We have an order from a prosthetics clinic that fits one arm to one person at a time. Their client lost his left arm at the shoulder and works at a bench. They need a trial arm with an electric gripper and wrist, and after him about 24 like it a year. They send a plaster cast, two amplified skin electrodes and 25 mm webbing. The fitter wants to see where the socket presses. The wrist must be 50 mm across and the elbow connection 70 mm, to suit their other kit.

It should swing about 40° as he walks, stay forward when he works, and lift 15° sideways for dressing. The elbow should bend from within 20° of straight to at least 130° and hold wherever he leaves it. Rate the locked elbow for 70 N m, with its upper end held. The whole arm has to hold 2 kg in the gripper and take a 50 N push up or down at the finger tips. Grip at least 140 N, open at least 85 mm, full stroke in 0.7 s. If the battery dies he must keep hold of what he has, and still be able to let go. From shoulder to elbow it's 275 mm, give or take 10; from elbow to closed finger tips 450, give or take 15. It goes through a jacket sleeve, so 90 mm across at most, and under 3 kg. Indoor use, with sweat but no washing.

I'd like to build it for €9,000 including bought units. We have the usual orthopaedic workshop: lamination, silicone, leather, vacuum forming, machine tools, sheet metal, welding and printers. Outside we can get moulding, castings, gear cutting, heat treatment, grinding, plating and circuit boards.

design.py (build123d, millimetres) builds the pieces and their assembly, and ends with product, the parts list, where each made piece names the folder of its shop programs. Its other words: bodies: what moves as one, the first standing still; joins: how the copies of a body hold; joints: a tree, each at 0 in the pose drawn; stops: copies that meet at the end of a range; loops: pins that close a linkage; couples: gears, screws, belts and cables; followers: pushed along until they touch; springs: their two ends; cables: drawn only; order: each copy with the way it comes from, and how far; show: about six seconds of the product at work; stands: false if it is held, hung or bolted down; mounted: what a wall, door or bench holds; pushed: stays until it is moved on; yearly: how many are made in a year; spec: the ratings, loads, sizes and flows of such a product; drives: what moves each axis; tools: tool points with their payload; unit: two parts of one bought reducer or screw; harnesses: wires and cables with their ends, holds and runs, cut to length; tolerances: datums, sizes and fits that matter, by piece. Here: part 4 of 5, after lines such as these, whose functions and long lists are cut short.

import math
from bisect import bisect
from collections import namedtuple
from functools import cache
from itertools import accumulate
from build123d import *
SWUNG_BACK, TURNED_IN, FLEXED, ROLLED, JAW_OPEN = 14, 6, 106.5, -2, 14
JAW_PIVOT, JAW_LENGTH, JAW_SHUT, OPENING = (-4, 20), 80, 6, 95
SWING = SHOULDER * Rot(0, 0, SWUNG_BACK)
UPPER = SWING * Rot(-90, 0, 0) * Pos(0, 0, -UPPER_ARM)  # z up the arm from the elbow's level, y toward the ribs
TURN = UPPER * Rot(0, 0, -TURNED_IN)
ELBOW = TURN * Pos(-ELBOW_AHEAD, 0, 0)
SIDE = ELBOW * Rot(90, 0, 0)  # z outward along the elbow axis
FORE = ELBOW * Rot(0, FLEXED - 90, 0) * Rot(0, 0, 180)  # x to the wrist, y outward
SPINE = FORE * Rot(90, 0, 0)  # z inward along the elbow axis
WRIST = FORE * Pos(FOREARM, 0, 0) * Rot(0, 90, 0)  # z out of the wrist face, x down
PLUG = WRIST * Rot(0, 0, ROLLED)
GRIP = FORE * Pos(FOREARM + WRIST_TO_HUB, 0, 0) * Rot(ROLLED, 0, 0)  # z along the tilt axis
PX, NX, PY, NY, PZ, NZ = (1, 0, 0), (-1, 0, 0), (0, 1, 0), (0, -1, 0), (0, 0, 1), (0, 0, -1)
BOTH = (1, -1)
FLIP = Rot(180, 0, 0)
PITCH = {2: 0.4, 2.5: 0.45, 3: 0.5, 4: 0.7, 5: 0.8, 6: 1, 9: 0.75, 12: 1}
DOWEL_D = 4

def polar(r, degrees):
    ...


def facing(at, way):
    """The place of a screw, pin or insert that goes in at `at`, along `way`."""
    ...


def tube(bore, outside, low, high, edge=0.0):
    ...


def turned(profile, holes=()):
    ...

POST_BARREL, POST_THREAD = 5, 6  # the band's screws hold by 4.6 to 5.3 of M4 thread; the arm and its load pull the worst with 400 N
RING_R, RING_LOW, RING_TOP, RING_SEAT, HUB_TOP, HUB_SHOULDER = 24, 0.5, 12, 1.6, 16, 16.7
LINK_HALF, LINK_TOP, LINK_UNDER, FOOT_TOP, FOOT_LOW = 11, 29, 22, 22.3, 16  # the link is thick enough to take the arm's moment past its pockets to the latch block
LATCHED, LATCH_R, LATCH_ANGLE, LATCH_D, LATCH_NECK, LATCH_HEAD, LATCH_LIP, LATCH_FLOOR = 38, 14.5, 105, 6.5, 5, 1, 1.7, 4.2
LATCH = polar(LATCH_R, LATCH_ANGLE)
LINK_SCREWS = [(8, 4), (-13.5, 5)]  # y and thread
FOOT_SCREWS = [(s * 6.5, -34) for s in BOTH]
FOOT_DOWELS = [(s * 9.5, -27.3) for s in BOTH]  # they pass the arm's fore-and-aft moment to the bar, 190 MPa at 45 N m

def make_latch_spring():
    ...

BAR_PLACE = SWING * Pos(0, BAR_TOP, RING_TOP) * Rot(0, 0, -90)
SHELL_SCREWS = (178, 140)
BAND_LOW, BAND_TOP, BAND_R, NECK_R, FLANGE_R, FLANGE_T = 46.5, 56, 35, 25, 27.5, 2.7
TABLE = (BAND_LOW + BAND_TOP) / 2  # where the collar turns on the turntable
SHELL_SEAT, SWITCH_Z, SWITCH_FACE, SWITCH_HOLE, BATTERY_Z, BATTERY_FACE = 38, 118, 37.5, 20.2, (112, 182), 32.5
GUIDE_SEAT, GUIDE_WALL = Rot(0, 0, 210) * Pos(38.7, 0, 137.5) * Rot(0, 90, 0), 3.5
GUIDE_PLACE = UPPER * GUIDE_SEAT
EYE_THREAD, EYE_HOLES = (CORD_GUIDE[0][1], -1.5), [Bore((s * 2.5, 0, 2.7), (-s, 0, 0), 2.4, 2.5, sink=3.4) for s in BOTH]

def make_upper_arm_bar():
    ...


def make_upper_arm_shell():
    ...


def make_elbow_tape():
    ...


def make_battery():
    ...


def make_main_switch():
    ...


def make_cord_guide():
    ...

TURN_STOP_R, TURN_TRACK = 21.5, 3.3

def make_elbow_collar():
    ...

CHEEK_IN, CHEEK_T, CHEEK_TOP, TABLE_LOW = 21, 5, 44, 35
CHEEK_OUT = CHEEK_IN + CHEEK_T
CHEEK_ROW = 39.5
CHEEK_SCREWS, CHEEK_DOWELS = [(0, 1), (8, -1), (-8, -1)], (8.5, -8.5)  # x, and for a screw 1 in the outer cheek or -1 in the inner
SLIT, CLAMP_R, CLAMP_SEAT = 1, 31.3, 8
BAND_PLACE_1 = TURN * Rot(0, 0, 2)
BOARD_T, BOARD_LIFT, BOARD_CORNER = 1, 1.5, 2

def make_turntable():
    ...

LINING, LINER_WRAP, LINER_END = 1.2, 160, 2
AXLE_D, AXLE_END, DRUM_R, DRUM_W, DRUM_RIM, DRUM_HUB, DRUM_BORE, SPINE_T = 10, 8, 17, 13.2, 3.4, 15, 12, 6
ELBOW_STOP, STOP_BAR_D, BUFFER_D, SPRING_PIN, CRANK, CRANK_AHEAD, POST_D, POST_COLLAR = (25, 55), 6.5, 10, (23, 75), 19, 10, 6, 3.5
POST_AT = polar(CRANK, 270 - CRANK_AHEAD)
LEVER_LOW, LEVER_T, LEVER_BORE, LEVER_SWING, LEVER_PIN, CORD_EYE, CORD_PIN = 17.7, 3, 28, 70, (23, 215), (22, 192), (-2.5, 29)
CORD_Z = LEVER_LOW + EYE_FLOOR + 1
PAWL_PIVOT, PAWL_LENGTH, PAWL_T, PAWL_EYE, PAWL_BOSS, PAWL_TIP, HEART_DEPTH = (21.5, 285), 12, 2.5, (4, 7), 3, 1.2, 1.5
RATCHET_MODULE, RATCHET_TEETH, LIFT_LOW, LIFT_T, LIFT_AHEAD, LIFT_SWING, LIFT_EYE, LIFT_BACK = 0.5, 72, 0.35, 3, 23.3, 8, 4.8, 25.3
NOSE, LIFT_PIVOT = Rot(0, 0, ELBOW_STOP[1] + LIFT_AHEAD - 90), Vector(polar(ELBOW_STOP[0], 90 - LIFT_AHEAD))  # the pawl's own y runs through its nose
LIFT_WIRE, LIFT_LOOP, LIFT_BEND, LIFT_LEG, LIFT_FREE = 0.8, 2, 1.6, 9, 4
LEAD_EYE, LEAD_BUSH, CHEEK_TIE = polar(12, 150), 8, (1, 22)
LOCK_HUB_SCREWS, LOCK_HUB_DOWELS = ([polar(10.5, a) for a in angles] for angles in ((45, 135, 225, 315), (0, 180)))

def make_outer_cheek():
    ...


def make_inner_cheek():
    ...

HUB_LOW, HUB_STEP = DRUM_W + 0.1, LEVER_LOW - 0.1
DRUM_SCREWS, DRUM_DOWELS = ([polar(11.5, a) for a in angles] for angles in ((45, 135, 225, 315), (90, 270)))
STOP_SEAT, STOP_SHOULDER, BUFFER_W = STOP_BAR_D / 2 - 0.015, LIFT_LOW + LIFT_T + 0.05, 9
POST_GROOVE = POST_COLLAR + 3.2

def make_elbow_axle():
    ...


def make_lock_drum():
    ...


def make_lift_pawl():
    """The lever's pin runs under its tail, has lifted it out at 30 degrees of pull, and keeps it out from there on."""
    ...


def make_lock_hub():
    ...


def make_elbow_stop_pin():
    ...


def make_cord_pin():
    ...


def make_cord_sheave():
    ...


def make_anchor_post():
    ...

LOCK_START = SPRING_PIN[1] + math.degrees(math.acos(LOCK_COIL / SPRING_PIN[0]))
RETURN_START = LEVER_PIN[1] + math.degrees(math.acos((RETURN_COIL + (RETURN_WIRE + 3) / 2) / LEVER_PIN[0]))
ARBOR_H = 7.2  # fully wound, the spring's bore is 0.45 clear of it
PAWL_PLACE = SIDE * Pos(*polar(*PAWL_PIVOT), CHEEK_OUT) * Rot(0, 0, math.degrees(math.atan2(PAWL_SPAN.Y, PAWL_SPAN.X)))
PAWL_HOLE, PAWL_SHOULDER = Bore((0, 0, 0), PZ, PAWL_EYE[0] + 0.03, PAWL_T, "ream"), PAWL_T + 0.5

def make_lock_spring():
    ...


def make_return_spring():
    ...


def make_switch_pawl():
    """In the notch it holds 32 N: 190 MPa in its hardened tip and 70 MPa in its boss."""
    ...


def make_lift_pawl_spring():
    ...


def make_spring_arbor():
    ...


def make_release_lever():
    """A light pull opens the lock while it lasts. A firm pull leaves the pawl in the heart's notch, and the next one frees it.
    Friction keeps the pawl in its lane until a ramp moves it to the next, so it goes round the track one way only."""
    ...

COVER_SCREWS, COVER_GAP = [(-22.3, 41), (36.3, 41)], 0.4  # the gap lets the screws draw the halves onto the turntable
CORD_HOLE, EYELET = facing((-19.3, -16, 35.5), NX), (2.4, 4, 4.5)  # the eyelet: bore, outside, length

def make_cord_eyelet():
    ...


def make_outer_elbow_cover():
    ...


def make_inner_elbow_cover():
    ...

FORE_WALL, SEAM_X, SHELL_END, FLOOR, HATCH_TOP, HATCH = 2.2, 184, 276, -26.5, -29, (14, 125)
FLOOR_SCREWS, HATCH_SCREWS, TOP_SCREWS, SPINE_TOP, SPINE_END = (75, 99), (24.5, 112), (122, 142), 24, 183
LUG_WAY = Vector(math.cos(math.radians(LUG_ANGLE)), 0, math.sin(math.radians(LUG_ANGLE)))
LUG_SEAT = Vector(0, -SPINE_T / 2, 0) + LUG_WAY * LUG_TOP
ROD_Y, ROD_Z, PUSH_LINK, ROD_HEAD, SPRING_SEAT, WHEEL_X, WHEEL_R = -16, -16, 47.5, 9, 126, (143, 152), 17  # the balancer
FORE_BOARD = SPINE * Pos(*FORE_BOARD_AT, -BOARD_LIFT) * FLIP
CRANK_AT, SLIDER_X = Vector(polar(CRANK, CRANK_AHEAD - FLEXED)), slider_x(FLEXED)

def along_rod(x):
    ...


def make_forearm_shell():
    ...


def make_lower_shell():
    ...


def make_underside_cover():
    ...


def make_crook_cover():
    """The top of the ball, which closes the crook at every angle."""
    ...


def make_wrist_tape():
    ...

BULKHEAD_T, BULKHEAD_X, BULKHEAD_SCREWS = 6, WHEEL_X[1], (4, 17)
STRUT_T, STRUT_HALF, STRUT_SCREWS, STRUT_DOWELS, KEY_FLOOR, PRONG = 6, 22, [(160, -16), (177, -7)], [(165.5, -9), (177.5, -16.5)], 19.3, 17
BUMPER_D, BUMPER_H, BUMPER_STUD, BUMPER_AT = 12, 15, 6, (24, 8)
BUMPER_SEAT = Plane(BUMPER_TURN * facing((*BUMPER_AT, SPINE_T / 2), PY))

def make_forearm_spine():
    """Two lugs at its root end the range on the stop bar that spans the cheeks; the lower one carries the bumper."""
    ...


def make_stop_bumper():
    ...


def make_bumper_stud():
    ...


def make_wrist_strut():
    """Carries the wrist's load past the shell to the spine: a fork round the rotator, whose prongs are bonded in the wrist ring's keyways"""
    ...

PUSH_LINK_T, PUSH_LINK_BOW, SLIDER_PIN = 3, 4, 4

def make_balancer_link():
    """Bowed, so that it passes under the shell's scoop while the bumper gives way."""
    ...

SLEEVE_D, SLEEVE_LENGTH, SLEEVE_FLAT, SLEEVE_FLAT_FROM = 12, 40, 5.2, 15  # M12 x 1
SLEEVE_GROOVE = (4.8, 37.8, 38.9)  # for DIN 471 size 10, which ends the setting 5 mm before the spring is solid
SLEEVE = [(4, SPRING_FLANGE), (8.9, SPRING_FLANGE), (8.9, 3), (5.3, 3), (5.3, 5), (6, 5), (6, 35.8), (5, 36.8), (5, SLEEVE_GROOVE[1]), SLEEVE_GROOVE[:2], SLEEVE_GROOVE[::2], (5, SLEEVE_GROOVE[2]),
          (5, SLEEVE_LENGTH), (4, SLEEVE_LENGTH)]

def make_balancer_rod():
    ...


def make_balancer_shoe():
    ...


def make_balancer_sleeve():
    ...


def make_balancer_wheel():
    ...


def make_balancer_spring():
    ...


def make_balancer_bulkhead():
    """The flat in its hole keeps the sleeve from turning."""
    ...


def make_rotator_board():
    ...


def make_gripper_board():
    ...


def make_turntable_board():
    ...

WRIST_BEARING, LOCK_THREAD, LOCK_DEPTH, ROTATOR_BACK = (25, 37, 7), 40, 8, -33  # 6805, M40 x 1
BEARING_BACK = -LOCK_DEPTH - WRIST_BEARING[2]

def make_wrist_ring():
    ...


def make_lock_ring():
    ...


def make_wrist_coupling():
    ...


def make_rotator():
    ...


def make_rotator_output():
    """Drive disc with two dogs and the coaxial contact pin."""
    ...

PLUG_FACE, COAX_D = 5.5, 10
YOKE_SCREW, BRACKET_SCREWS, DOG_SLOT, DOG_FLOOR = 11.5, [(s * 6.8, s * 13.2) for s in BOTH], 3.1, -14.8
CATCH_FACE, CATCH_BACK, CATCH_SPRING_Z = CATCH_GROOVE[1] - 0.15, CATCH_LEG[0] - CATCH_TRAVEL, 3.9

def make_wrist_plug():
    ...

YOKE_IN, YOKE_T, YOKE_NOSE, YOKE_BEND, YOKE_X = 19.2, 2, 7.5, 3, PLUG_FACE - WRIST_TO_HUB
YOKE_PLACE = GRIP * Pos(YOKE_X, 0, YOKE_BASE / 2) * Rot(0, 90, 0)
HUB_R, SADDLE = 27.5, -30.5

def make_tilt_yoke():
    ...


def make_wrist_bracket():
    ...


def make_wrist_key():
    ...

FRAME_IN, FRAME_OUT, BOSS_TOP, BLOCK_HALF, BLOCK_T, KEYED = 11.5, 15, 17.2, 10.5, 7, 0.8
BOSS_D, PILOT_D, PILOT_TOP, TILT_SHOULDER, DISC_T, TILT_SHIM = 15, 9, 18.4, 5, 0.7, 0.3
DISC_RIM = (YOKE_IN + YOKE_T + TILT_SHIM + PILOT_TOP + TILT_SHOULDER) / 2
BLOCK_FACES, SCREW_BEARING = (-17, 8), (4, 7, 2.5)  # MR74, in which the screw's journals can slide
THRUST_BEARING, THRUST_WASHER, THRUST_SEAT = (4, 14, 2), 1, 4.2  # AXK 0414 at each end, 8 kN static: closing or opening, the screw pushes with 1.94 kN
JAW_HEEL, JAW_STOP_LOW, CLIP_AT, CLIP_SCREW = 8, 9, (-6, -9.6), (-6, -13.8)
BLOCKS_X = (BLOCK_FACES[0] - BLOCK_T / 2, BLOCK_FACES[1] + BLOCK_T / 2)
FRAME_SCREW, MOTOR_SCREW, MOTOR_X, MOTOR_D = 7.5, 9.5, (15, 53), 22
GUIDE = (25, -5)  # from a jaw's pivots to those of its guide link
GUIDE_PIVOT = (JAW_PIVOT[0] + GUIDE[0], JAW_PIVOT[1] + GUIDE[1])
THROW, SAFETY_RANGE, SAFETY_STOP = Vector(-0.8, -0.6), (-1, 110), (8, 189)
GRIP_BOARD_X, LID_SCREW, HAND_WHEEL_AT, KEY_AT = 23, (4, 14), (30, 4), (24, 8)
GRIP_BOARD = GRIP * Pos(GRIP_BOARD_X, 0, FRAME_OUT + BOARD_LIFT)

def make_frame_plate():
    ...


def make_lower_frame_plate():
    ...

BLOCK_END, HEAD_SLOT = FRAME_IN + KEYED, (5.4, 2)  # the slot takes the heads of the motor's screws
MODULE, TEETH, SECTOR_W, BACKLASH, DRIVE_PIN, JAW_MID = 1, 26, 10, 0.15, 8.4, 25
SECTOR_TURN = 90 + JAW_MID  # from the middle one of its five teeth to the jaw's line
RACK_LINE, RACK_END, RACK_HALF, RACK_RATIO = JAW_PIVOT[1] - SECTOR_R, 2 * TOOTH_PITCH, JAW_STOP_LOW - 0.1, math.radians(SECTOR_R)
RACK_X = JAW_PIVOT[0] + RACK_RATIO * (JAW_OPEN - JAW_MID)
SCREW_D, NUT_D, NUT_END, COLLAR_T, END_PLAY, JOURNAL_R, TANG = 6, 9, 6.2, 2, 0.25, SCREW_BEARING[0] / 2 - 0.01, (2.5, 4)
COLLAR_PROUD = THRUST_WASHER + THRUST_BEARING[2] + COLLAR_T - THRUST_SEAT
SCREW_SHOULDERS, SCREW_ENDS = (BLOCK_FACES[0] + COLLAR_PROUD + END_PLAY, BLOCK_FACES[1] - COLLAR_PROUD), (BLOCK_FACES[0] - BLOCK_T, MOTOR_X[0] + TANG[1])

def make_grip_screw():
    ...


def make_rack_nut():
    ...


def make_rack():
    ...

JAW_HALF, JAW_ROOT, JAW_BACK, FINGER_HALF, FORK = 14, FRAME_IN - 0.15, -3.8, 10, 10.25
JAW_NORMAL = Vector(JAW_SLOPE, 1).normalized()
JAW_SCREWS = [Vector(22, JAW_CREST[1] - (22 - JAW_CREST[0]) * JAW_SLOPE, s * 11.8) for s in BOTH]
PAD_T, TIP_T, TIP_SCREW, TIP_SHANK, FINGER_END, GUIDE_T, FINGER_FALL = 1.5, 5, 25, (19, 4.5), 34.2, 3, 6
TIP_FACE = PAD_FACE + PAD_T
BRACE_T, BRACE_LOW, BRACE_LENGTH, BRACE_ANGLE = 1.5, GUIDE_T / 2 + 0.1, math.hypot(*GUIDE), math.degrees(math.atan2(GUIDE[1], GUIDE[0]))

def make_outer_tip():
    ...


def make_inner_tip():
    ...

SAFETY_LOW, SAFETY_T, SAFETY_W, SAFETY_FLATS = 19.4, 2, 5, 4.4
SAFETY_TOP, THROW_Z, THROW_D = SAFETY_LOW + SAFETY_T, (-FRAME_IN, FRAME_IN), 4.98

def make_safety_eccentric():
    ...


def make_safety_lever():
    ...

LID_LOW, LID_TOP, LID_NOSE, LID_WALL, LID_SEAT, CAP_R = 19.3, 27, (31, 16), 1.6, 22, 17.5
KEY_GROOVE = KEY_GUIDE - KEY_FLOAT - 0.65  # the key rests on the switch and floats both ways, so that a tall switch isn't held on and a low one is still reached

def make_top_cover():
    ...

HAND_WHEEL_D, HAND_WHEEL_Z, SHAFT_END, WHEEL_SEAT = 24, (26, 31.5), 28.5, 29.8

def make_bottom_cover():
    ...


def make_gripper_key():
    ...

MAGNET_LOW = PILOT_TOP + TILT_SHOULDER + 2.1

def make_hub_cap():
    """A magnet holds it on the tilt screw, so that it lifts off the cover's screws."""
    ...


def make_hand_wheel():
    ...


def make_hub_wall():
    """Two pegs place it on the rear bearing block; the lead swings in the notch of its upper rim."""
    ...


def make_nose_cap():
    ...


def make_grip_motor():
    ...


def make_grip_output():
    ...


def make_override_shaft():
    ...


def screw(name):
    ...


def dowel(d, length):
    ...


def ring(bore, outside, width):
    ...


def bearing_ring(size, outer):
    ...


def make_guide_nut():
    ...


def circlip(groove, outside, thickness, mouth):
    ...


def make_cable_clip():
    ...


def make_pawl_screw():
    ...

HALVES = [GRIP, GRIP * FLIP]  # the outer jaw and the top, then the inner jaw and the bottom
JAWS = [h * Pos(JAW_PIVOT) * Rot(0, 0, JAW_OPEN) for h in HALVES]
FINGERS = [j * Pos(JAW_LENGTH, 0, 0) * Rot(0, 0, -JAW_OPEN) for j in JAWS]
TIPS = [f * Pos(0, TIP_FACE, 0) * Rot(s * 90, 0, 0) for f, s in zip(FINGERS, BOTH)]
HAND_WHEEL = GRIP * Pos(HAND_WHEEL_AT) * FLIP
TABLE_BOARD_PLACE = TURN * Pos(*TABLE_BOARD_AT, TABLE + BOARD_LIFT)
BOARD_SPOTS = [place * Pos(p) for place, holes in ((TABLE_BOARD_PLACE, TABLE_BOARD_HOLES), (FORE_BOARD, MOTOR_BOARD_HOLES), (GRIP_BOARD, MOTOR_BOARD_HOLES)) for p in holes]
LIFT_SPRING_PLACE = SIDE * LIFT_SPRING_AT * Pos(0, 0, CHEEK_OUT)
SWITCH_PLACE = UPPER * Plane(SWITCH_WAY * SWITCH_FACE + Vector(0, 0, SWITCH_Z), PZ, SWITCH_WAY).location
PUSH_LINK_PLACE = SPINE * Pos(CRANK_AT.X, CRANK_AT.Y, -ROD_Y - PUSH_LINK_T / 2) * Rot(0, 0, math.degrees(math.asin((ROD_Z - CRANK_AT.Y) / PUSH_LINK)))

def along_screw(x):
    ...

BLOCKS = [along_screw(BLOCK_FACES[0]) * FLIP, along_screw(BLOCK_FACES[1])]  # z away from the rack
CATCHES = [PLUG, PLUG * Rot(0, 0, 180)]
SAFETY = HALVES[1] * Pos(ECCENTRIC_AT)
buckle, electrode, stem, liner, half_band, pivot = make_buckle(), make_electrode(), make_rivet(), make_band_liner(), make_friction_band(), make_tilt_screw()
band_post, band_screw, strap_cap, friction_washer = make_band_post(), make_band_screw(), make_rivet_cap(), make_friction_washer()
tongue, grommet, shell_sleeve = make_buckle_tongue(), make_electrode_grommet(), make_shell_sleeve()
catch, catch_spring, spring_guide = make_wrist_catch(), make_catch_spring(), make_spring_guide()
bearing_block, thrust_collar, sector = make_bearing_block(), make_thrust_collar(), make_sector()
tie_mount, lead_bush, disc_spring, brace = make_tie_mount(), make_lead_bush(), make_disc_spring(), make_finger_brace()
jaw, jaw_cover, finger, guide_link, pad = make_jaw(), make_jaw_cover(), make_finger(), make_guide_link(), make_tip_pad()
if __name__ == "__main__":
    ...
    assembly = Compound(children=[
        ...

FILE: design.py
        SWING * Pos(*LATCH, HUB_TOP + LATCH_FLOOR) * make_latch_spring(),  # Latch spring-1
        *[SWING * Pos(*p, FOOT_TOP) * screw("ISO10642 M4x10") for p in FOOT_SCREWS],  # Link screw
        SWING * Pos(0, LINK_SCREWS[0][0], LINK_TOP) * screw("ISO10642 M4x12"),  # Long link screw-1
        SWING * Pos(0, LINK_SCREWS[1][0], LINK_TOP) * screw("ISO10642 M5x12"),  # Latch block screw-1
        *[SWING * Pos(*p, RING_TOP + 0.2) * dowel(DOWEL_D, 8) for p in FOOT_DOWELS],  # Link dowel

        BAR_PLACE * make_upper_arm_bar(),  # Upper arm bar-1
        UPPER * make_upper_arm_shell(),  # Upper arm shell-1
        *[UPPER * facing((-1.5, -SHELL_SEAT, z), PY) * shell_sleeve for z in SHELL_SCREWS],  # Shell sleeve
        *[UPPER * facing((-1.5, -SHELL_SEAT - 1, z), PY) * screw("ISO7045 M4x16") for z in SHELL_SCREWS],  # Shell screw
        UPPER * Pos(0, BATTERY_FACE, BATTERY_Z[0]) * make_battery(),  # Battery-1
        SWITCH_PLACE * make_main_switch(),  # Main switch-1
        GUIDE_PLACE * make_cord_guide(),  # Cord guide-1
        GUIDE_PLACE * Pos(0, 0, -GUIDE_WALL) * FLIP * ring(3.2, 9, 0.8),  # Guide washer-1
        GUIDE_PLACE * Pos(0, 0, -GUIDE_WALL - 0.8) * FLIP * make_guide_nut(),  # Guide nut-1
        UPPER * make_elbow_tape(),  # Elbow tape-1
        TURN * make_elbow_collar(),  # Elbow collar-1

        TURN * make_turntable(),  # Turntable-1
        TURN * Pos(TURN_STOP_R, 0, TABLE - 5) * dowel(3, 8),  # Turn stop pin-1
        *[BAND_PLACE_1 * Rot(0, 0, a) * half_band for a in (0, 180)],  # Friction band
        *[BAND_PLACE_1 * Rot(0, 0, a + 90 - LINER_WRAP / 2) * Pos(-LINER_END, -FLANGE_R - LINING, TABLE) * Rot(-90, 0, 0) * liner for a in (0, 180)],  # Band liner
        *[BAND_PLACE_1 * Rot(0, 0, a) * facing((CLAMP_SEAT, -CLAMP_R, TABLE), NX) * screw("ISO4762 M3x14") for a in (0, 180)],  # Friction screw
        TABLE_BOARD_PLACE * make_turntable_board(),  # Turntable board-1
        FORE_BOARD * make_rotator_board(),  # Rotator board-1
        GRIP_BOARD * make_gripper_board(),  # Gripper board-1
        *[p * Pos(0, 0, -BOARD_LIFT) * ring(2.2, 4, BOARD_LIFT) for p in BOARD_SPOTS],  # Board spacer
        *[p * Pos(0, 0, BOARD_T) * screw("ISO7045 M2x6") for p in BOARD_SPOTS],  # Board screw
        SIDE * Pos(0, 0, CHEEK_IN) * make_outer_cheek(),  # Outer cheek-1
        SIDE * Pos(0, 0, -CHEEK_OUT) * make_inner_cheek(),  # Inner cheek-1
        *[TURN * facing((x, -s * CHEEK_OUT, CHEEK_ROW), (0, s, 0)) * screw("ISO7380 M5x12") for x, s in CHEEK_SCREWS],  # Cheek screw
        *[TURN * facing((x, -CHEEK_OUT, CHEEK_ROW), NY) * dowel(5, 12) for x in CHEEK_DOWELS],  # Cheek dowel
        *[p * lead_bush for p in (SIDE * Pos(*LEAD_EYE, -CHEEK_OUT) * FLIP, PLUG * Pos(0, 0, PLUG_FACE + YOKE_T))],  # Lead bush
        SIDE * make_elbow_axle(),  # Elbow axle-1
        SIDE * Pos(0, 0, -CHEEK_OUT - 1) * ring(5.3, 10, 1),  # Axle washer-1
        SIDE * facing((0, 0, -CHEEK_OUT - 1), PZ) * screw("ISO7380 M5x12"),  # Axle screw-1
        SIDE * Pos(0, 0, CHEEK_OUT) * make_spring_arbor(),  # Spring arbor-1
        SIDE * Pos(0, 0, CHEEK_OUT + ARBOR_H) * screw("ISO7380 M5x16"),  # Arbor screw-1
        SIDE * Pos(*POST_AT, -CHEEK_IN) * make_anchor_post(),  # Anchor post-1
        SIDE * Pos(polar(*ELBOW_STOP)) * make_elbow_stop_pin(),  # Elbow stop pin-1
        SIDE * Pos(*polar(*ELBOW_STOP), LIFT_LOW - 0.1 - BUFFER_W) * ring(STOP_BAR_D + 0.02, BUFFER_D, BUFFER_W),  # Stop buffer-1
        SIDE * NOSE * Pos(0, 0, LIFT_LOW) * make_lift_pawl(),  # Lift pawl-1
        LIFT_SPRING_PLACE * make_lift_pawl_spring(),  # Lift pawl spring-1
        LIFT_SPRING_PLACE * Pos(0, 0, LIFT_WIRE) * screw("ISO7380 M3x5"),  # Lift pawl screw-1
        SIDE * make_lock_hub(),  # Lock hub-1
        *[SIDE * Pos(*p, CHEEK_OUT) * screw("ISO10642 M4x12") for p in LOCK_HUB_SCREWS],  # Lock hub screw
        SIDE * Pos(*LOCK_HUB_DOWELS[0], HUB_LOW + 0.4) * dowel(DOWEL_D, 20),  # Long dowel-1
        *[p * dowel(DOWEL_D, 12) for p in (SIDE * Pos(*LOCK_HUB_DOWELS[1], CHEEK_OUT - 12), *(SPINE * Pos(*q, SPINE_T - 12) for q in DRUM_DOWELS + STRUT_DOWELS))],  # Elbow dowel
        SIDE * Pos(*polar(*SPRING_PIN), CHEEK_OUT - 12) * dowel(2.5, 12),  # Lock anchor pin-1
        SIDE * Pos(*POST_AT, POST_GROOVE + 0.05 - CHEEK_IN) * circlip(5, 11, 0.7, 4.1),  # Post clip-1
        SIDE * Rot(0, 0, LOCK_START) * make_lock_spring(),  # Lock spring-1
        SIDE * Pos(0, 0, LEVER_LOW) * make_release_lever(),  # Release lever-1
        SIDE * Pos(*polar(*LEVER_PIN), 0.5) * dowel(3, 30),  # Lever pin-1
        SIDE * Pos(CORD_PIN) * make_cord_pin(),  # Cord pin-1
        SIDE * Pos(*CORD_PIN, CORD_Z) * make_cord_sheave(),  # Cord sheave-1
        SIDE * Rot(0, 0, RETURN_START) * make_return_spring(),  # Return spring-1
        PAWL_PLACE * make_switch_pawl(),  # Switch pawl-1
        PAWL_PLACE * Pos(0, 0, PAWL_T) * ring(4.2, 6.5, PAWL_SHOULDER - PAWL_T),  # Pawl washer-1
        PAWL_PLACE * Pos(0, 0, PAWL_SHOULDER) * make_pawl_screw(),  # Pawl screw-1
        ELBOW * make_outer_elbow_cover(),  # Outer elbow cover-1
        ELBOW * CORD_HOLE * make_cord_eyelet(),  # Cord eyelet-1
        ELBOW * make_inner_elbow_cover(),  # Inner elbow cover-1
        *[ELBOW * facing((x, 3, z), NY) * screw("TAPPING 2.2x9.5") for x, z in COVER_SCREWS],  # Elbow cover screw

        SPINE * make_forearm_spine(),  # Forearm spine-1
        SPINE * BUMPER_SEAT.location * make_stop_bumper(),  # Stop bumper-1
        SPINE * BUMPER_SEAT.location * make_bumper_stud(),  # Bumper stud-1
        SPINE * Rot(0, 180, 0) * make_lock_drum(),  # Lock drum-1
        *[SIDE * Pos(0, 0, z) * ring(AXLE_D + 0.03, DRUM_BORE + 0.08, 10) for z in (DRUM_W - 10, -SPINE_T - 2)],  # Elbow bush
        *[SPINE * Pos(*p, SPINE_T) * screw("ISO7380 M4x12") for p in DRUM_SCREWS],  # Drum screw
        PUSH_LINK_PLACE * make_balancer_link(),  # Balancer link-1
        along_rod(SLIDER_X) * make_balancer_rod(),  # Balancer rod-1
        SPINE * Pos(SLIDER_X, ROD_Z, -ROD_Y - 13) * dowel(SLIDER_PIN, 18),  # Rod pin-1
        SPINE * Pos(SLIDER_X, ROD_Z, 0) * make_balancer_shoe(),  # Balancer shoe-1
        along_rod(SLIDER_X + ROD_HEAD) * make_balancer_spring(),  # Balancer spring-1
        *[p * spring_guide for p in (along_rod(SLIDER_X + ROD_HEAD), along_rod(SPRING_SEAT) * FLIP)],  # Spring guide
        along_rod(SPRING_SEAT) * make_balancer_sleeve(),  # Balancer sleeve-1
        along_rod(WHEEL_X[0]) * make_balancer_wheel(),  # Balancer wheel-1
        along_rod(BULKHEAD_X) * make_balancer_bulkhead(),  # Balancer bulkhead-1
        along_rod(SPRING_SEAT + SLEEVE_GROOVE[1] + 0.05) * circlip(9.6, 13.4, 1, 2),  # Sleeve circlip-1
        *[SPINE * facing((BULKHEAD_X + BULKHEAD_T / 2, y, 0), PZ) * screw("ISO10642 M3x12") for y in BULKHEAD_SCREWS],  # Bulkhead screw
        SPINE * Pos(0, 0, -STRUT_T) * make_wrist_strut(),  # Wrist strut-1
        *[SPINE * facing((*p, -STRUT_T), PZ) * screw("ISO7380 M5x12") for p in STRUT_SCREWS],  # Strut screw
        FORE * facing(LUG_SEAT + LUG_WAY * 4.5, -LUG_WAY) * screw("ISO7380 M3x10"),  # Crook screw-1
        FORE * make_forearm_shell(),  # Forearm shell-1
        FORE * make_lower_shell(),  # Lower shell-1
        FORE * make_crook_cover(),  # Crook cover-1
        FORE * make_underside_cover(),  # Underside cover-1
        *[FORE * facing((x, -SPINE_T / 2, z), way) * screw("ISO7380 M3x8") for xs, z, way in ((FLOOR_SCREWS, HATCH_TOP, PZ), (TOP_SCREWS, SPINE_TOP + 3, NZ)) for x in xs],  # Forearm screw
        *[FORE * facing((x, -SPINE_T / 2, HATCH_TOP - 2), PZ) * screw("ISO7380 M3x10") for x in HATCH_SCREWS],  # Underside screw

        WRIST * make_wrist_ring(),  # Wrist ring-1
        FORE * make_wrist_tape(),  # Wrist tape-1
        WRIST * make_rotator(),  # Rotator-1
        PLUG * make_rotator_output(),  # Rotator output-1
        WRIST * Pos(0, 0, BEARING_BACK) * bearing_ring(WRIST_BEARING, True),  # Wrist bearing outer-1
        WRIST * Pos(0, 0, BEARING_BACK) * bearing_ring(WRIST_BEARING, False),  # Wrist bearing inner-1
        WRIST * make_lock_ring(),  # Lock ring-1
        PLUG * make_wrist_coupling(),  # Wrist coupling-1
        PLUG * Pos(0, 0, BEARING_BACK - 1.2) * circlip(23.9, 29.9, 1.2, 5),  # Coupling circlip-1
        PLUG * make_wrist_plug(),  # Wrist plug-1
        *[p * catch for p in CATCHES],  # Wrist catch
        *[p * facing((0, CATCH_BACK, CATCH_SPRING_Z), NY) * catch_spring for p in CATCHES],  # Catch spring
        GRIP * make_wrist_key(),  # Wrist key-1
        PLUG * Pos(0, 0, -14.5) * turned([(3, 0), (COAX_D / 2 - 0.03, 0), (COAX_D / 2 - 0.03, 14), (0, 14), (0, 12), (3, 12)]),  # Coaxial socket-1
        GRIP * make_wrist_bracket(),  # Wrist bracket-1
        *[GRIP * facing((SADDLE, y, -x), NX) * screw("ISO10642 M3x12") for x, y in BRACKET_SCREWS],  # Bracket screw
        YOKE_PLACE * make_tilt_yoke(),  # Tilt yoke-1
        *[PLUG * Pos(s * YOKE_SCREW, 0, PLUG_FACE + YOKE_T) * screw("ISO7380 M4x6") for s in BOTH],  # Yoke screw

        HALVES[0] * make_frame_plate(),  # Frame plate-1
        HALVES[1] * make_lower_frame_plate(),  # Lower frame plate-1
        *[h * Pos(0, 0, BOSS_TOP) * friction_washer for h in HALVES],  # Friction washer
        *[h * Pos(0, 0, YOKE_IN + YOKE_T) * ring(5.05, 10, TILT_SHIM) for h in HALVES],  # Tilt shim
        *[h * Pos(0, 0, DISC_RIM) * side * disc_spring for h in HALVES for side in (FLIP, Location())],  # Disc spring
        *[h * Pos(0, 0, PILOT_TOP + TILT_SHOULDER) * pivot for h in HALVES],  # Tilt screw
        GRIP * Pos(0, 0, FRAME_OUT) * make_cable_clip(),  # Cable clip-1
        GRIP * Pos(*CLIP_SCREW, FRAME_OUT + 1) * screw("ISO7045 M2x4"),  # Clip screw-1
        *[p * bearing_block for p in BLOCKS],  # Bearing block
        *[h * Pos(x, s * FRAME_SCREW, FRAME_OUT) * screw("ISO10642 M3x8") for h in HALVES for x in BLOCKS_X for s in BOTH],  # Frame screw
        *[p * Pos(0, 0, THRUST_SEAT + 0.2) * bearing_ring(SCREW_BEARING, True) for p in BLOCKS],  # Screw bearing outer
        *[p * Pos(0, 0, THRUST_SEAT + 0.2) * bearing_ring(SCREW_BEARING, False) for p in BLOCKS],  # Screw bearing inner
        *[p * Pos(0, 0, THRUST_SEAT - THRUST_WASHER) * ring(THRUST_BEARING[0] + 0.1, THRUST_BEARING[1], THRUST_WASHER) for p in BLOCKS],  # Thrust washer
        *[p * Pos(0, 0, COLLAR_T - COLLAR_PROUD) * ring(THRUST_BEARING[0] + 0.05, *THRUST_BEARING[1:]) for p in BLOCKS],  # Thrust bearing
        *[p * Pos(0, 0, -COLLAR_PROUD) * thrust_collar for p in BLOCKS],  # Thrust collar
        along_screw(0) * make_grip_screw(),  # Grip screw-1
        GRIP * Pos(RACK_X, 0, 0) * make_rack(),  # Rack-1
        along_screw(RACK_X) * make_rack_nut(),  # Rack nut-1
        GRIP * make_grip_motor(),  # Grip motor-1
        along_screw(MOTOR_X[0]) * make_grip_output(),  # Grip motor output-1
        HAND_WHEEL * make_override_shaft(),  # Override shaft-1
        *[GRIP * facing((BLOCK_FACES[1] + HEAD_SLOT[1], 0, s * MOTOR_SCREW), PX) * screw("ISO7045 M2x8") for s in BOTH],  # Motor screw
        *[j * Rot(0, 0, -SECTOR_TURN) * sector for j in JAWS],  # Sector
        *[j * jaw for j in JAWS],  # Jaw
        *[j * Pos(DRIVE_PIN, 0, -10) * dowel(3, 20) for j in JAWS],  # Drive pin
        *[j * Pos(0, 0, -22.5) * dowel(5, 45) for j in JAWS],  # Pivot pin
        *[j * Pos(JAW_LENGTH, 0, -JAW_HALF) * dowel(4, 28) for j in JAWS],  # Knuckle pin
        *[j * jaw_cover for j in JAWS],  # Jaw cover

        *[j * facing(p + JAW_NORMAL, -JAW_NORMAL) * screw("ISO7045 M2x6") for j in JAWS for p in JAW_SCREWS],  # Cover screw
        *[f * finger for f in FINGERS],  # Finger
        *[f * Pos(*GUIDE, -8) * dowel(3, 16) for f in FINGERS],  # Guide end pin
        *[f * Pos(0, 0, z) * Rot(0, 0, BRACE_ANGLE) * brace for f in FINGERS for z in (BRACE_LOW, -BRACE_LOW - BRACE_T)],  # Finger brace
        GRIP * Pos(*GUIDE_PIVOT, -FRAME_OUT) * dowel(5, 30),  # Guide root pin-1
        SAFETY * make_safety_eccentric(),  # Safety eccentric-1
        SAFETY * Pos(0, 0, SAFETY_LOW) * make_safety_lever(),  # Safety lever-1
        SAFETY * Pos(0, 0, SAFETY_TOP) * ring(4.3, 9, 0.5),  # Safety wave washer-1
        SAFETY * Pos(*polar(*SAFETY_STOP), FRAME_IN) * dowel(3, 10),  # Safety stop pin-1
        *[GRIP * Pos(GUIDE_PIVOT[0], s * GUIDE_PIVOT[1], z) * ring(5.2, 7, 9.9) for s in BOTH for z in (FRAME_IN - 9.93, 0.03 - FRAME_IN)],  # Guide spacer
        *[h * Pos(*GUIDE_PIVOT, -GUIDE_T / 2) * Rot(0, 0, JAW_OPEN) * guide_link for h in HALVES],  # Guide link
        *[f * facing((TIP_SCREW, TIP_FACE + TIP_T, 0), PY) * turned(tube(3, 4, -6, 0)) for f in FINGERS],  # Tip insert
        TIPS[0] * make_outer_tip(),  # Outer tip-1
        TIPS[1] * make_inner_tip(),  # Inner tip-1
        *[f * facing((TIP_SCREW, TIP_FACE, 0), PY) * screw("ISO10642 M3x10") for f in FINGERS],  # Tip screw
        *[p * pad for p in (TIPS[0], TIPS[1] * Pos(0, 0, -PAD_T))],  # Tip pad
        GRIP * make_hub_wall(),  # Hub wall-1
        GRIP * make_nose_cap(),  # Nose cap-1
        GRIP * make_top_cover(),  # Top cover-1
        GRIP * FLIP * make_bottom_cover(),  # Bottom cover-1
        *[h * Pos(LID_SCREW[0], s * LID_SCREW[1], LID_SEAT) * screw("ISO7045 M2x10") for h in HALVES for s in BOTH],  # Body screw
        GRIP * make_hub_cap(),  # Hub cap-1
        GRIP * Pos(0, 0, MAGNET_LOW) * turned(tube(0, 6, 0, 3, 0.15)),  # Cap magnet-1
        GRIP * Pos(KEY_AT) * make_gripper_key(),  # Gripper key-1
        GRIP * Pos(*KEY_AT, KEY_GROOVE + 0.03) * circlip(3.2, 7, 0.6, 2.7),  # Key clip-1
        HAND_WHEEL * make_hand_wheel(),  # Hand wheel-1
        HAND_WHEEL * Pos(0, 0, WHEEL_SEAT) * screw("ISO7045 M2x6"),  # Wheel screw-1
    ])


def at(place, *point):
    return [round(v, 3) for v in (place * Pos(*(point or (0, 0, 0)))).position]


def way(place, direction):
    return [round(v, 6) for v in (place * Pos(Vector(direction).normalized())).position - place.position]


def copies(name, *numbers):
    return [f"{name}-{k}" for k in numbers]


def put(what, place=None, direction=PZ, travel=40, **more):
    step = {"put": [what] if isinstance(what, str) else what, **more}
    return {**step, "from": way(place, direction), "travel": travel} if place else step


def path(place, *moves):
    return [at(Rot(*place.orientation), *move) for move in moves]


def made(name, material, finish, **more):
    return {name: {"folder": name.lower().replace(" ", "_"), "material": material, "finish": finish, **more}}


def bought(names, article, **more):
    return {name: {"bought": article, **more} for name in names.split(", ")}


def thread(male, d, pitch, start, end):
    ends = [[0, 0, p] if isinstance(p, (int, float)) else p for p in (start, end)]
    return {"male": male, "d": d, "pitch": pitch, "from": ends[0], "to": ends[1]}


def hinge(name, on, moves, place, direction=PZ, **more):
    return {"name": name, "type": "hinge", "on": on, "moves": moves, "at": at(place), "axis": way(place, direction), **more}


AL, SHEET_AL, STAINLESS, FREE_STAINLESS = "aluminium 7075-T6", "aluminium 5052-H32", "stainless steel 304", "stainless steel 303"
GOLD, BLACK, GREY, LIGHT, WHITE = "#e0b040 anodised aluminium", "#1c1c1e plastic", "#4a4f56 plastic", "#8e969c plastic", "#eceee6 plastic"
BEARING_STEEL = "bearing steel 100Cr6"
ROTATOR = "electric wrist rotator 7.2 V 1 A, 13.5 rpm, DC motor with planetary gearbox and 4-way coaxial slip ring"
GRIP_DRIVE = "DC gear motor 22 mm 7.2 V 1 A with suppressor, two-speed automatic planetary gearbox 0.95 N m, override shaft"
BUMPER = "polyurethane bumper 12 x 15, 90 Shore A, on a steel base with stud M3 x 6"
PIECES = {
    **made("Socket", "PETG", "clear"),
    **made("Mounting band", AL, "aluminium"),
    **made("Backing plate", AL, "aluminium"),
    **{k: v for n in ("Upper anchor", "Lower anchor", "Upper chest", "Lower chest") for k, v in made(n + " strap", "fabric", "black fabric").items()},
    **made("Anchor plate", SHEET_AL, "#f0d080 anodised aluminium"),
    **made("Shoulder hub", "stainless steel 420", "stainless steel"),
    **made("Hub spacer", AL, "aluminium"),
    **made("Swing ring", AL, GOLD),
    **made("Abduction link", AL, GOLD),
    **made("Hinge axle", "stainless steel 420", "stainless steel"),
    **made("Hinge bush", "phosphor bronze", "bronze"),
    **made("Latch block", "stainless steel 420", "stainless steel"),
    **made("Latch pin", "alloy steel 42CrMo4", "blackened steel"),
    **made("Latch spring", STAINLESS, "stainless steel"),
    **made("Upper arm bar", "stainless steel 420", "stainless steel"),
    **made("Upper arm shell", "PETG", WHITE),
    **made("Shell sleeve", FREE_STAINLESS, "stainless steel"),
    **made("Cord guide", FREE_STAINLESS, "stainless steel", threads=[thread(True, 3, PITCH[3], *EYE_THREAD)]),
    **made("Elbow collar", "aluminium 6061-T6", "#4a4f56 anodised aluminium"),
    **made("Turntable", AL, "#4a4f56 anodised aluminium"),
    **made("Band liner", "rubber NBR", "black rubber", flexible=True),
    **made("Friction band", AL, "#1c1c1e anodised aluminium"),
    **made("Turntable board", "FR4", "green"),
    **made("Rotator board", "FR4", "green"),
    **made("Gripper board", "FR4", "green"),
    **made("Outer cheek", AL, "aluminium"),
    **made("Inner cheek", AL, "aluminium"),
    **made("Elbow axle", "alloy steel 42CrMo4", "blackened steel"),
    **made("Lock hub", "alloy steel 42CrMo4", "steel"),
    **made("Anchor post", "alloy steel 42CrMo4", "blackened steel"),
    **made("Elbow stop pin", "alloy steel 42CrMo4", "blackened steel"),
    **made("Cord pin", FREE_STAINLESS, "stainless steel"),
    **made("Cord sheave", "brass C360", "brass"),
    **made("Spring arbor", FREE_STAINLESS, "stainless steel"),
    **made("Return spring", "stainless spring steel 301", "stainless steel"),
    **made("Lock drum", "alloy steel 42CrMo4", "steel"),
    **made("Lock spring", "spring steel", "blackened steel"),
    **made("Lift pawl", "alloy steel 42CrMo4", "blackened steel"),
    **made("Lift pawl spring", "stainless spring steel 301", "stainless steel"),
    **made("Switch pawl", "stainless steel 420", "stainless steel"),
    **made("Release lever", AL, "#4a4f56 anodised aluminium"),
    **made("Outer elbow cover", "ASA", BLACK),
    **made("Inner elbow cover", "ASA", BLACK),
    **made("Forearm spine", AL, "aluminium"),
    **made("Wrist strut", AL, "aluminium"),
    **made("Balancer link", STAINLESS, "stainless steel"),
    **made("Balancer shoe", "acetal (POM)", WHITE),
    **made("Balancer rod", AL, "#4a4f56 anodised aluminium"),
    **made("Balancer spring", "spring steel", "blackened steel"),
    **made("Spring guide", "acetal (POM)", WHITE),
    **made("Balancer sleeve", "brass C360", "brass", threads=[thread(True, SLEEVE_D, 1, 5, SLEEVE[7][1])]),
    **made("Balancer wheel", "acetal (POM)", BLACK, threads=[thread(False, SLEEVE_D, 1, 0, WHEEL_X[1] - WHEEL_X[0])]),
    **made("Balancer bulkhead", AL, "aluminium"),
    **{k: v for n in ("Forearm shell", "Lower shell", "Crook cover", "Underside cover") for k, v in made(n, "ASA", BLACK).items()},
    **made("Wrist ring", "aluminium 6061-T6", GOLD, threads=[thread(False, LOCK_THREAD, 1, 0, -5.5)]),
    **made("Lock ring", "brass C360", "brass", threads=[thread(True, LOCK_THREAD, 1, -0.3, -5.3)]),
    **made("Wrist coupling", AL, "aluminium"),
    **made("Wrist plug", AL, "#4a4f56 anodised aluminium"),
    **made("Wrist bracket", "ASA", GREY),
    **made("Wrist catch", "stainless steel 420", "stainless steel"),
    **made("Catch spring", STAINLESS, "stainless steel"),
    **made("Wrist key", "ASA", "#7c858b plastic"),
    **made("Tilt yoke", "stainless steel 420", "stainless steel"),
    **made("Frame plate", AL, "#4a4f56 anodised aluminium"),
    **made("Lower frame plate", AL, "#4a4f56 anodised aluminium"),
    **made("Bearing block", AL, "aluminium"),
    **made("Friction washer", "phosphor bronze", "bronze"),
    **made("Grip screw", "alloy steel 42CrMo4", "steel", threads=[thread(True, SCREW_D, PITCH[SCREW_D], *SCREW_SHOULDERS)]),
    **made("Thrust collar", BEARING_STEEL, "steel"),
    **made("Rack", "alloy steel 42CrMo4", "steel", threads=[thread(False, NUT_D, PITCH[NUT_D], [-RACK_END, 0, 0], [RACK_END, 0, 0])]),
    **made("Rack nut", "phosphor bronze", "bronze", threads=[thread(d == NUT_D, d, PITCH[d], -NUT_END, NUT_END) for d in (NUT_D, SCREW_D)]),
    **made("Sector", "alloy steel 42CrMo4", "steel"),
    **made("Safety eccentric", "alloy steel 42CrMo4", "blackened steel"),
    **made("Safety lever", STAINLESS, "stainless steel"),
    **made("Jaw", AL, "#4a4f56 anodised aluminium"),
    **made("Jaw cover", "resin", GREY),
    **made("Finger", "ASA", GREY),
    **made("Finger brace", STAINLESS, "stainless steel"),
    **made("Guide link", STAINLESS, "stainless steel"),
    **made("Outer tip", AL, "#8e969c anodised aluminium"),
    **made("Inner tip", AL, "#8e969c anodised aluminium"),
    **made("Tip pad", "rubber NBR", "dark grey rubber"),
    **made("Hub wall", "resin", GREY),
    **made("Nose cap", "ASA", LIGHT),
    **made("Top cover", "resin", GREY),
    **made("Bottom cover", "resin", GREY),
    **made("Hub cap", "resin", LIGHT),
    **made("Gripper key", "resin", LIGHT),
    **made("Hand wheel", "ASA", BLACK),

    **bought("Upper patch, Lower patch, Band patch, Rear patch, Side patch, Wrist tape", "adhesive cloth tape 50 mm", material="fabric", finish="#e6e6e4 fabric"),
    **bought("Elbow tape", "adhesive PVC tape 50 mm", material="PVC", finish="#101010 plastic", flexible=True),
    **bought("Buckle, Buckle tongue", "two-part release buckle 25 mm with ladder lock", material="acetal (POM)", finish="#2c2c2c plastic", grams=6),
    **bought("Rivet", "tubular rivet 4 x 8, stem", material="brass C260", finish="nickel"),
    **bought("Band post", "binding post M4, barrel 5 x 5, plain domed head 11.5", material=FREE_STAINLESS, finish="nickel",
             threads=[thread(False, 4, 0.7, -POST_BARREL, POST_THREAD - POST_BARREL)]),
    **bought("Band screw", "binding screw M4 x 6, low head 9 with hexagon socket", material=FREE_STAINLESS, finish="nickel", threads=[thread(True, 4, 0.7, 0, POST_THREAD)]),
    **bought("Electrode grommet", "silicone grommet for a 16 mm hole in a 4 mm wall, bore 11.6", material="silicone", finish="#c8c4bc rubber"),
    **bought("Strap rivet cap", "cap 7 mm for tubular rivet", material="brass C260", finish="nickel"),
    **bought("Electrode", "myoelectric electrode with amplifier, 7.4 V 1 mA, titanium contacts, 3-pin socket", material="ABS", finish="#c8c4bc plastic", grams=5),
    **bought("Battery", "lithium-ion battery pack 7.4 V 0.9 Ah with protection board and thermistor", material="ABS", finish=BLACK, grams=65),
    **bought("Charging plug", "keyed 2-pin plug Molex SL, 3 A, with heat-shrink sleeve", material="PA6", finish=BLACK, grams=1),
    **bought("Tie mount", "self-adhesive cable tie mount 10 x 10", material="PA6", finish=WHITE),
    **bought("Main switch", "round snap-in push switch 20 mm, latching, 2-pole changeover, 12 V 3 A", material="PA6", finish="#38383a plastic", grams=5),
    **bought("Cord eyelet", "polished cord eyelet 2.4 x 4 x 4.5, flanged", material=FREE_STAINLESS, finish="blackened steel"),
    **bought("Swing bearing inner, Swing bearing outer", "double-row angular contact ball bearing 3806-2RS, 30 x 42 x 10", material=BEARING_STEEL, finish="steel", grams=19),
    **bought("Wrist bearing inner, Wrist bearing outer", "BEARING 6805"),
    **bought("Screw bearing inner, Screw bearing outer", "ball bearing MR74-2Z, 4 x 7 x 2.5", material=BEARING_STEEL, finish="steel"),
    **bought("Thrust bearing", "needle roller thrust bearing AXK 0414 TN, 4 x 14 x 2", material=BEARING_STEEL, finish="steel", grams=0.7),
    **bought("Thrust washer", "hardened thrust washer AS 0414, 4 x 14 x 1", material=BEARING_STEEL, finish="steel"),
    **bought("Elbow bush", "polymer plain bearing 10 x 12 x 10", material="acetal (POM)", finish="#d8c878 plastic"),
    **bought("Stop buffer", "polyurethane tube 6.5 x 10, 95 Shore A, cut to 9", material="TPU", finish="black rubber"),
    **bought("Stop bumper", BUMPER, material="TPU", finish="black rubber"),
    **bought("Bumper stud", BUMPER, material="mild steel S235", finish="zinc steel", threads=[thread(True, 3, PITCH[3], 0, -BUMPER_STUD)]),
    **bought("Rotator", ROTATOR, material="PA6-GF30", finish=BLACK, grams=84),
    **bought("Rotator output", ROTATOR, material="PA6-GF30", finish=BLACK, grams=12),
    **bought("Coaxial socket", "coaxial wrist socket, 4 contacts 2 A, with leads", material="PA6", finish=BLACK, grams=3),
    **bought("Coupling circlip", "circlip AV 25 x 1.2 with inverted lugs, under 30 across in its 23.9 groove", material="spring steel", finish="blackened steel", flexible=True),
    **bought("Sleeve circlip", "circlip DIN 471 10 x 1", material="spring steel", finish="blackened steel", flexible=True),
    **bought("Disc spring", "disc spring washer 15 x 5.2 x 0.7, 1.25 high, 800 N", material="spring steel", finish="blackened steel"),
    **bought("Tilt shim", "hardened shim DIN 988, 5 x 10 x 0.3", material="spring steel", finish="steel"),
    **bought("Cable clip", "nylon P-clip for a 2.4 mm cable", material="PA6", finish=BLACK),
    **bought("Cap magnet", "MAGNET 6x3"),
    **bought("Grip motor", GRIP_DRIVE, material="steel C45", finish="steel", grams=68,
             threads=[thread(False, 2, 0.4, [MOTOR_X[0], 0, s * MOTOR_SCREW], [MOTOR_X[0] + 4, 0, s * MOTOR_SCREW]) for s in BOTH]),
    **bought("Grip motor output", GRIP_DRIVE, material="steel C45", finish="steel", grams=8),
    **bought("Override shaft", GRIP_DRIVE, material="steel C45", finish="steel", grams=2, threads=[thread(False, 2, 0.4, SHAFT_END, SHAFT_END - 6)]),
    **bought("Tilt screw", "low-head shoulder screw 5 x 5, M4, 12.9, with thread lock", material="alloy steel 42CrMo4", finish="blackened steel",
             threads=[thread(True, 4, 0.7, -TILT_SHOULDER, -TILT_SHOULDER - 6)]),
    **bought("Lead bush", "nylon cable bush for an 8 mm hole", material="PA6", finish=BLACK),
    **bought("Guide spacer", "nylon spacer 5.2 x 7 x 9.9", material="PA6", finish=BLACK),
    **bought("Board spacer", "nylon spacer 2.2 x 4 x 1.5", material="PA6", finish=WHITE),
    **bought("Hub screw", "ISO7380 M4x16"),
    **bought("Drum screw", "ISO7380 M4x12"),
    **bought("Lock hub screw", "ISO10642 M4x12"),
    **bought("Cheek screw, Axle screw, Strut screw", "ISO7380 M5x12"),
    **bought("Yoke screw", "ISO7380 M4x6"),
    **bought("Forearm screw", "ISO7380 M3x8", finish="blackened steel"),
    **bought("Underside screw, Crook screw", "ISO7380 M3x10", finish="blackened steel"),
    **bought("Link screw", "ISO10642 M4x10", finish="stainless steel"),
    **bought("Long link screw", "ISO10642 M4x12", finish="stainless steel"),
    **bought("Latch block screw", "ISO10642 M5x12", finish="stainless steel"),
    **bought("Frame screw", "ISO10642 M3x8"),
    **bought("Tip screw", "ISO10642 M3x10"),
    **bought("Bracket screw, Bulkhead screw", "ISO10642 M3x12"),
    **bought("Friction screw", "ISO4762 M3x14", finish="stainless steel"),
    **bought("Shell screw", "ISO7045 M4x16", finish="stainless steel"),
    **bought("Board screw, Cover screw, Wheel screw", "ISO7045 M2x6", finish="stainless steel"),
    **bought("Body screw", "ISO7045 M2x10"),
    **bought("Motor screw", "ISO7045 M2x8"),
    **bought("Clip screw", "ISO7045 M2x4"),
    **bought("Arbor screw", "ISO7380 M5x16"),
    **bought("Lift pawl screw", "ISO7380 M3x5"),
    **bought("Guide nut", "ISO4032 M3", finish="stainless steel"),
    **bought("Guide washer", "large washer ISO 7093, 3.2 x 9 x 0.8", material=STAINLESS, finish="stainless steel"),
    **bought("Pawl screw", "low-head shoulder screw 4 x 3, M3, 12.9, with thread lock", material="alloy steel 42CrMo4", finish="blackened steel",
             threads=[thread(True, 3, PITCH[3], -PAWL_SHOULDER, -PAWL_SHOULDER - 4)]),
    **bought("Pawl washer", "light wave spring washer 4.2 x 6.5 x 0.15, 1 high, 10 N at 0.5", material="spring steel", finish="blackened steel"),
    **bought("Safety wave washer", "light wave spring washer 4.3 x 9 x 0.15, 1.2 high, 10 N at 0.5", material="spring steel", finish="blackened steel"),
    **bought("Elbow cover screw", "TAPPING 2.2x9.5"),
    **bought("Axle set screw", "ISO4026 M3x3"),
    **bought("Wave washer", "DIN137 M5"),
    **bought("Axle washer", "ISO7089 M5"),
    **bought("Post clip", "DIN6799 5"),
    **bought("Key clip", "DIN6799 3.2"),
    **bought("Tip insert", "INSERT M3x6"),
    **{k: v for names, size in (("Swing stop pin", "5 x 8"), ("Turn stop pin", "3 x 8"), ("Lever pin", "3 x 30"), ("Lock anchor pin", "2.5 x 12"), ("Rod pin", "4 x 18"),
                                ("Link dowel", "4 x 8"), ("Cheek dowel, Hub dowel", "5 x 12"), ("Elbow dowel", "4 x 12"), ("Long dowel", "4 x 20"), ("Drive pin", "3 x 20"), ("Pivot pin", "5 x 45"),
                                ("Knuckle pin", "4 x 28"), ("Guide end pin", "3 x 16"), ("Guide root pin", "5 x 30"), ("Safety stop pin", "3 x 10"), ("Latch dowel", "6 x 8"))
       for k, v in bought(names, f"hardened dowel pin ISO 8734, {size}", material=BEARING_STEEL, finish="steel").items()},
}

BODIES = {
    "socket": ["Socket-1"],
    "shoulder ring": ["Swing ring-1", "Swing stop pin-1", "Hinge axle-1", "Wave washer-1", "Swing bearing outer-1", *copies("Axle set screw", 1, 2)],
    "upper arm": ["Abduction link-1", "Hinge bush-1", "Latch block-1", "Latch spring-1", "Latch block screw-1", "Long link screw-1", *copies("Link screw", 1, 2), "Upper arm bar-1", "Upper arm shell-1",
                  *copies("Shell screw", 1, 2), *copies("Shell sleeve", 1, 2), *copies("Link dowel", 1, 2), "Battery-1", "Main switch-1", "Elbow tape-1", "Elbow collar-1",
                  *copies("Latch dowel", 1, 2), "Cord guide-1", "Guide washer-1", "Guide nut-1"],
    "latch": ["Latch pin-1"],
    "elbow fork": ["Turntable-1", "Lead bush-1", "Turn stop pin-1", "Turntable board-1", "Outer cheek-1", "Inner cheek-1", "Elbow axle-1", "Post clip-1", "Lock spring-1", "Cord pin-1",
                   "Anchor post-1", "Elbow stop pin-1", "Lock hub-1", "Lock anchor pin-1", "Pawl washer-1", "Pawl screw-1", "Outer elbow cover-1", "Inner elbow cover-1",
                   "Stop buffer-1", "Return spring-1", "Long dowel-1", "Elbow dowel-1", *copies("Cheek dowel", 1, 2), *copies("Cheek screw", 1, 2, 3), *copies("Lock hub screw", 1, 2, 3, 4),
                   "Axle washer-1", "Axle screw-1", "Spring arbor-1", "Arbor screw-1", "Lift pawl spring-1", "Lift pawl screw-1", "Cord eyelet-1",
                   *(c for n in ("Friction band", "Band liner", "Friction screw", "Board spacer", "Board screw", "Elbow cover screw") for c in copies(n, 1, 2))],
    "release lever": ["Release lever-1", "Lever pin-1"],
    "pawl": ["Switch pawl-1"],
    "lift pawl": ["Lift pawl-1"],
    "cord sheave": ["Cord sheave-1"],
    # The balancer's finger wheel turns and moves the sleeve, a setting that its fine thread keeps
    "forearm": ["Forearm spine-1", "Tie mount-2", "Lock drum-1", "Wrist strut-1", "Balancer spring-1", "Balancer sleeve-1", "Balancer wheel-1", "Balancer bulkhead-1", "Sleeve circlip-1",
                "Forearm shell-1", "Lower shell-1", "Crook cover-1", "Underside cover-1", "Rotator board-1", "Wrist ring-1", "Wrist tape-1", "Rotator-1", "Wrist bearing outer-1", "Lock ring-1",
                *copies("Elbow bush", 1, 2), *copies("Drum screw", 1, 2, 3, 4), *copies("Bulkhead screw", 1, 2), *copies("Elbow dowel", 2, 3, 4, 5), *copies("Forearm screw", 1, 2, 3, 4),
                "Stop bumper-1", "Bumper stud-1", "Spring guide-2", "Crook screw-1", *copies("Strut screw", 1, 2), *copies("Underside screw", 1, 2), *copies("Board spacer", 3, 4), *copies("Board screw", 3, 4)],
    "balancer link": ["Balancer link-1"],
    "balancer rod": ["Balancer rod-1", "Rod pin-1", "Balancer shoe-1", "Spring guide-1"],
    "wrist": ["Wrist coupling-1", "Rotator output-1", "Wrist bearing inner-1", "Coupling circlip-1"],
    "plug": ["Wrist plug-1", "Coaxial socket-1", "Wrist bracket-1", "Tilt yoke-1", "Lead bush-2", *(c for n in ("Bracket screw", "Yoke screw", "Catch spring") for c in copies(n, 1, 2))],
    "gripper": ["Frame plate-1", "Lower frame plate-1", "Grip motor-1", "Gripper board-1", "Hub wall-1", "Nose cap-1", "Top cover-1", "Bottom cover-1", "Hub cap-1", "Cap magnet-1",
                "Cable clip-1", "Clip screw-1", "Guide root pin-1", "Safety stop pin-1", "Safety wave washer-1", *copies("Disc spring", 1, 2, 3, 4), *copies("Frame screw", *range(1, 9)),
                *copies("Body screw", 1, 2, 3, 4), *copies("Board spacer", 5, 6), *copies("Board screw", 5, 6),
                *(c for n in ("Bearing block", "Screw bearing outer", "Thrust washer", "Thrust bearing", "Guide spacer", "Friction washer", "Tilt shim", "Tilt screw", "Motor screw", "Pivot pin")
                  for c in copies(n, 1, 2))],
    "key": ["Gripper key-1", "Key clip-1"],
    "grip screw": ["Grip screw-1", "Grip motor output-1", *copies("Screw bearing inner", 1, 2), *copies("Thrust collar", 1, 2)],
    "rack": ["Rack-1", "Rack nut-1"],
    "safety lever": ["Safety eccentric-1", "Safety lever-1", *copies("Guide spacer", 3, 4)],
    "hand wheel": ["Override shaft-1", "Hand wheel-1", "Wheel screw-1"],
}
SIDES = list(enumerate(("outer", "inner"), 1))
for n, side in SIDES:
    BODIES[f"{side} jaw"] = [f"Jaw-{n}", f"Sector-{n}", f"Drive pin-{n}", f"Knuckle pin-{n}", f"Jaw cover-{n}", *copies("Cover screw", 2 * n - 1, 2 * n)]
    BODIES[f"{side} finger"] = [f"Finger-{n}", f"Guide end pin-{n}", f"Tip insert-{n}", f"{side.title()} tip-1", f"Tip screw-{n}", f"Tip pad-{n}", *copies("Finger brace", 2 * n - 1, 2 * n)]
    BODIES[f"{side} guide"] = [f"Guide link-{n}"]
    BODIES[f"{side} catch"] = [f"Wrist catch-{n}"]
BODIES["outer catch"].append("Wrist key-1")

# Every screw that goes into metal gets medium thread lock; the friction screws rely on it, since they are set and not seated
JOINS = [
    *([c, "Socket-1", "glue"] for c in ("Upper patch-1", "Lower patch-1", "Band patch-1", "Rear patch-1", "Side patch-1", "Tie mount-1")),
    *(join for k in (1, 2) for join in ([f"Electrode grommet-{k}", "Socket-1", "snap"], [f"Electrode-{k}", f"Electrode grommet-{k}", "press"])),
    *([f"Rivet-{k}", f"Strap rivet cap-{k}", "crimp"] for k in (1, 2, 3, 4)),
    *(join for k, level in ((1, "Upper"), (2, "Lower")) for join in ([f"{level} anchor strap-1", f"Buckle-{k}", "sew"], [f"{level} chest strap-1", f"Buckle tongue-{k}", "tie"])),
    *([f"{a}-1", f"{b}-1", "press"] for a, b in (
        ("Swing stop pin", "Swing ring"), ("Hinge bush", "Abduction link"), ("Turn stop pin", "Turntable"), ("Anchor post", "Inner cheek"), ("Elbow stop pin", "Inner cheek"),
        ("Lock anchor pin", "Outer cheek"), ("Cord pin", "Outer cheek"), ("Lever pin", "Release lever"), ("Rod pin", "Balancer rod"), ("Rod pin", "Balancer shoe"),
        ("Wrist bearing inner", "Wrist coupling"), ("Guide root pin", "Frame plate"), ("Guide root pin", "Lower frame plate"), ("Safety stop pin", "Lower frame plate"),
        ("Long dowel", "Lock hub"), ("Swing bearing outer", "Swing ring"))),
    *([c, "Shoulder hub-1", "press"] for c in copies("Hub dowel", 1, 2, 3)),
    *([f"{a}-{k}", b.replace("#", str(k)), "press"] for k in (1, 2) for a, b in (
        ("Elbow bush", "Lock drum-1"), ("Drive pin", "Jaw-#"), ("Knuckle pin", "Jaw-#"), ("Link dowel", "Abduction link-1"), ("Latch dowel", "Latch block-1"), ("Cheek dowel", "Turntable-1"),
        ("Drive pin", "Sector-#"), ("Pivot pin", "Frame plate-1"), ("Pivot pin", "Lower frame plate-1"), ("Screw bearing outer", "Bearing block-#"))),
    *([f"Guide end pin-{(k + 1) // 2}", f"Finger brace-{k}", "press"] for k in (1, 2, 3, 4)),
    *([f"Elbow dowel-{k}", f"{n}-1", "press"] for k, n in enumerate(("Lock hub", "Lock drum", "Lock drum", "Wrist strut", "Wrist strut"), 1)),
    *([f"Tip insert-{k}", f"Finger-{k}", "press"] for k in (1, 2)),  # knurled, and melted in
    ["Battery-1", "Upper arm shell-1", "glue"],  # on its shelf with self-adhesive hook-and-loop tape
    *([c, "Upper arm shell-1", "glue"] for c in ("Elbow tape-1", "Elbow collar-1")),
    ["Main switch-1", "Upper arm shell-1", "snap"],
    ["Cord eyelet-1", "Outer elbow cover-1", "glue"],
    *([f"Band liner-{k}", f"Friction band-{k}", "glue"] for k in (1, 2)),
    *([c, "Turntable-1", "clamp"] for c in copies("Band liner", 1, 2)),  # the band slips on the collar's flange or on this one, whichever gives first
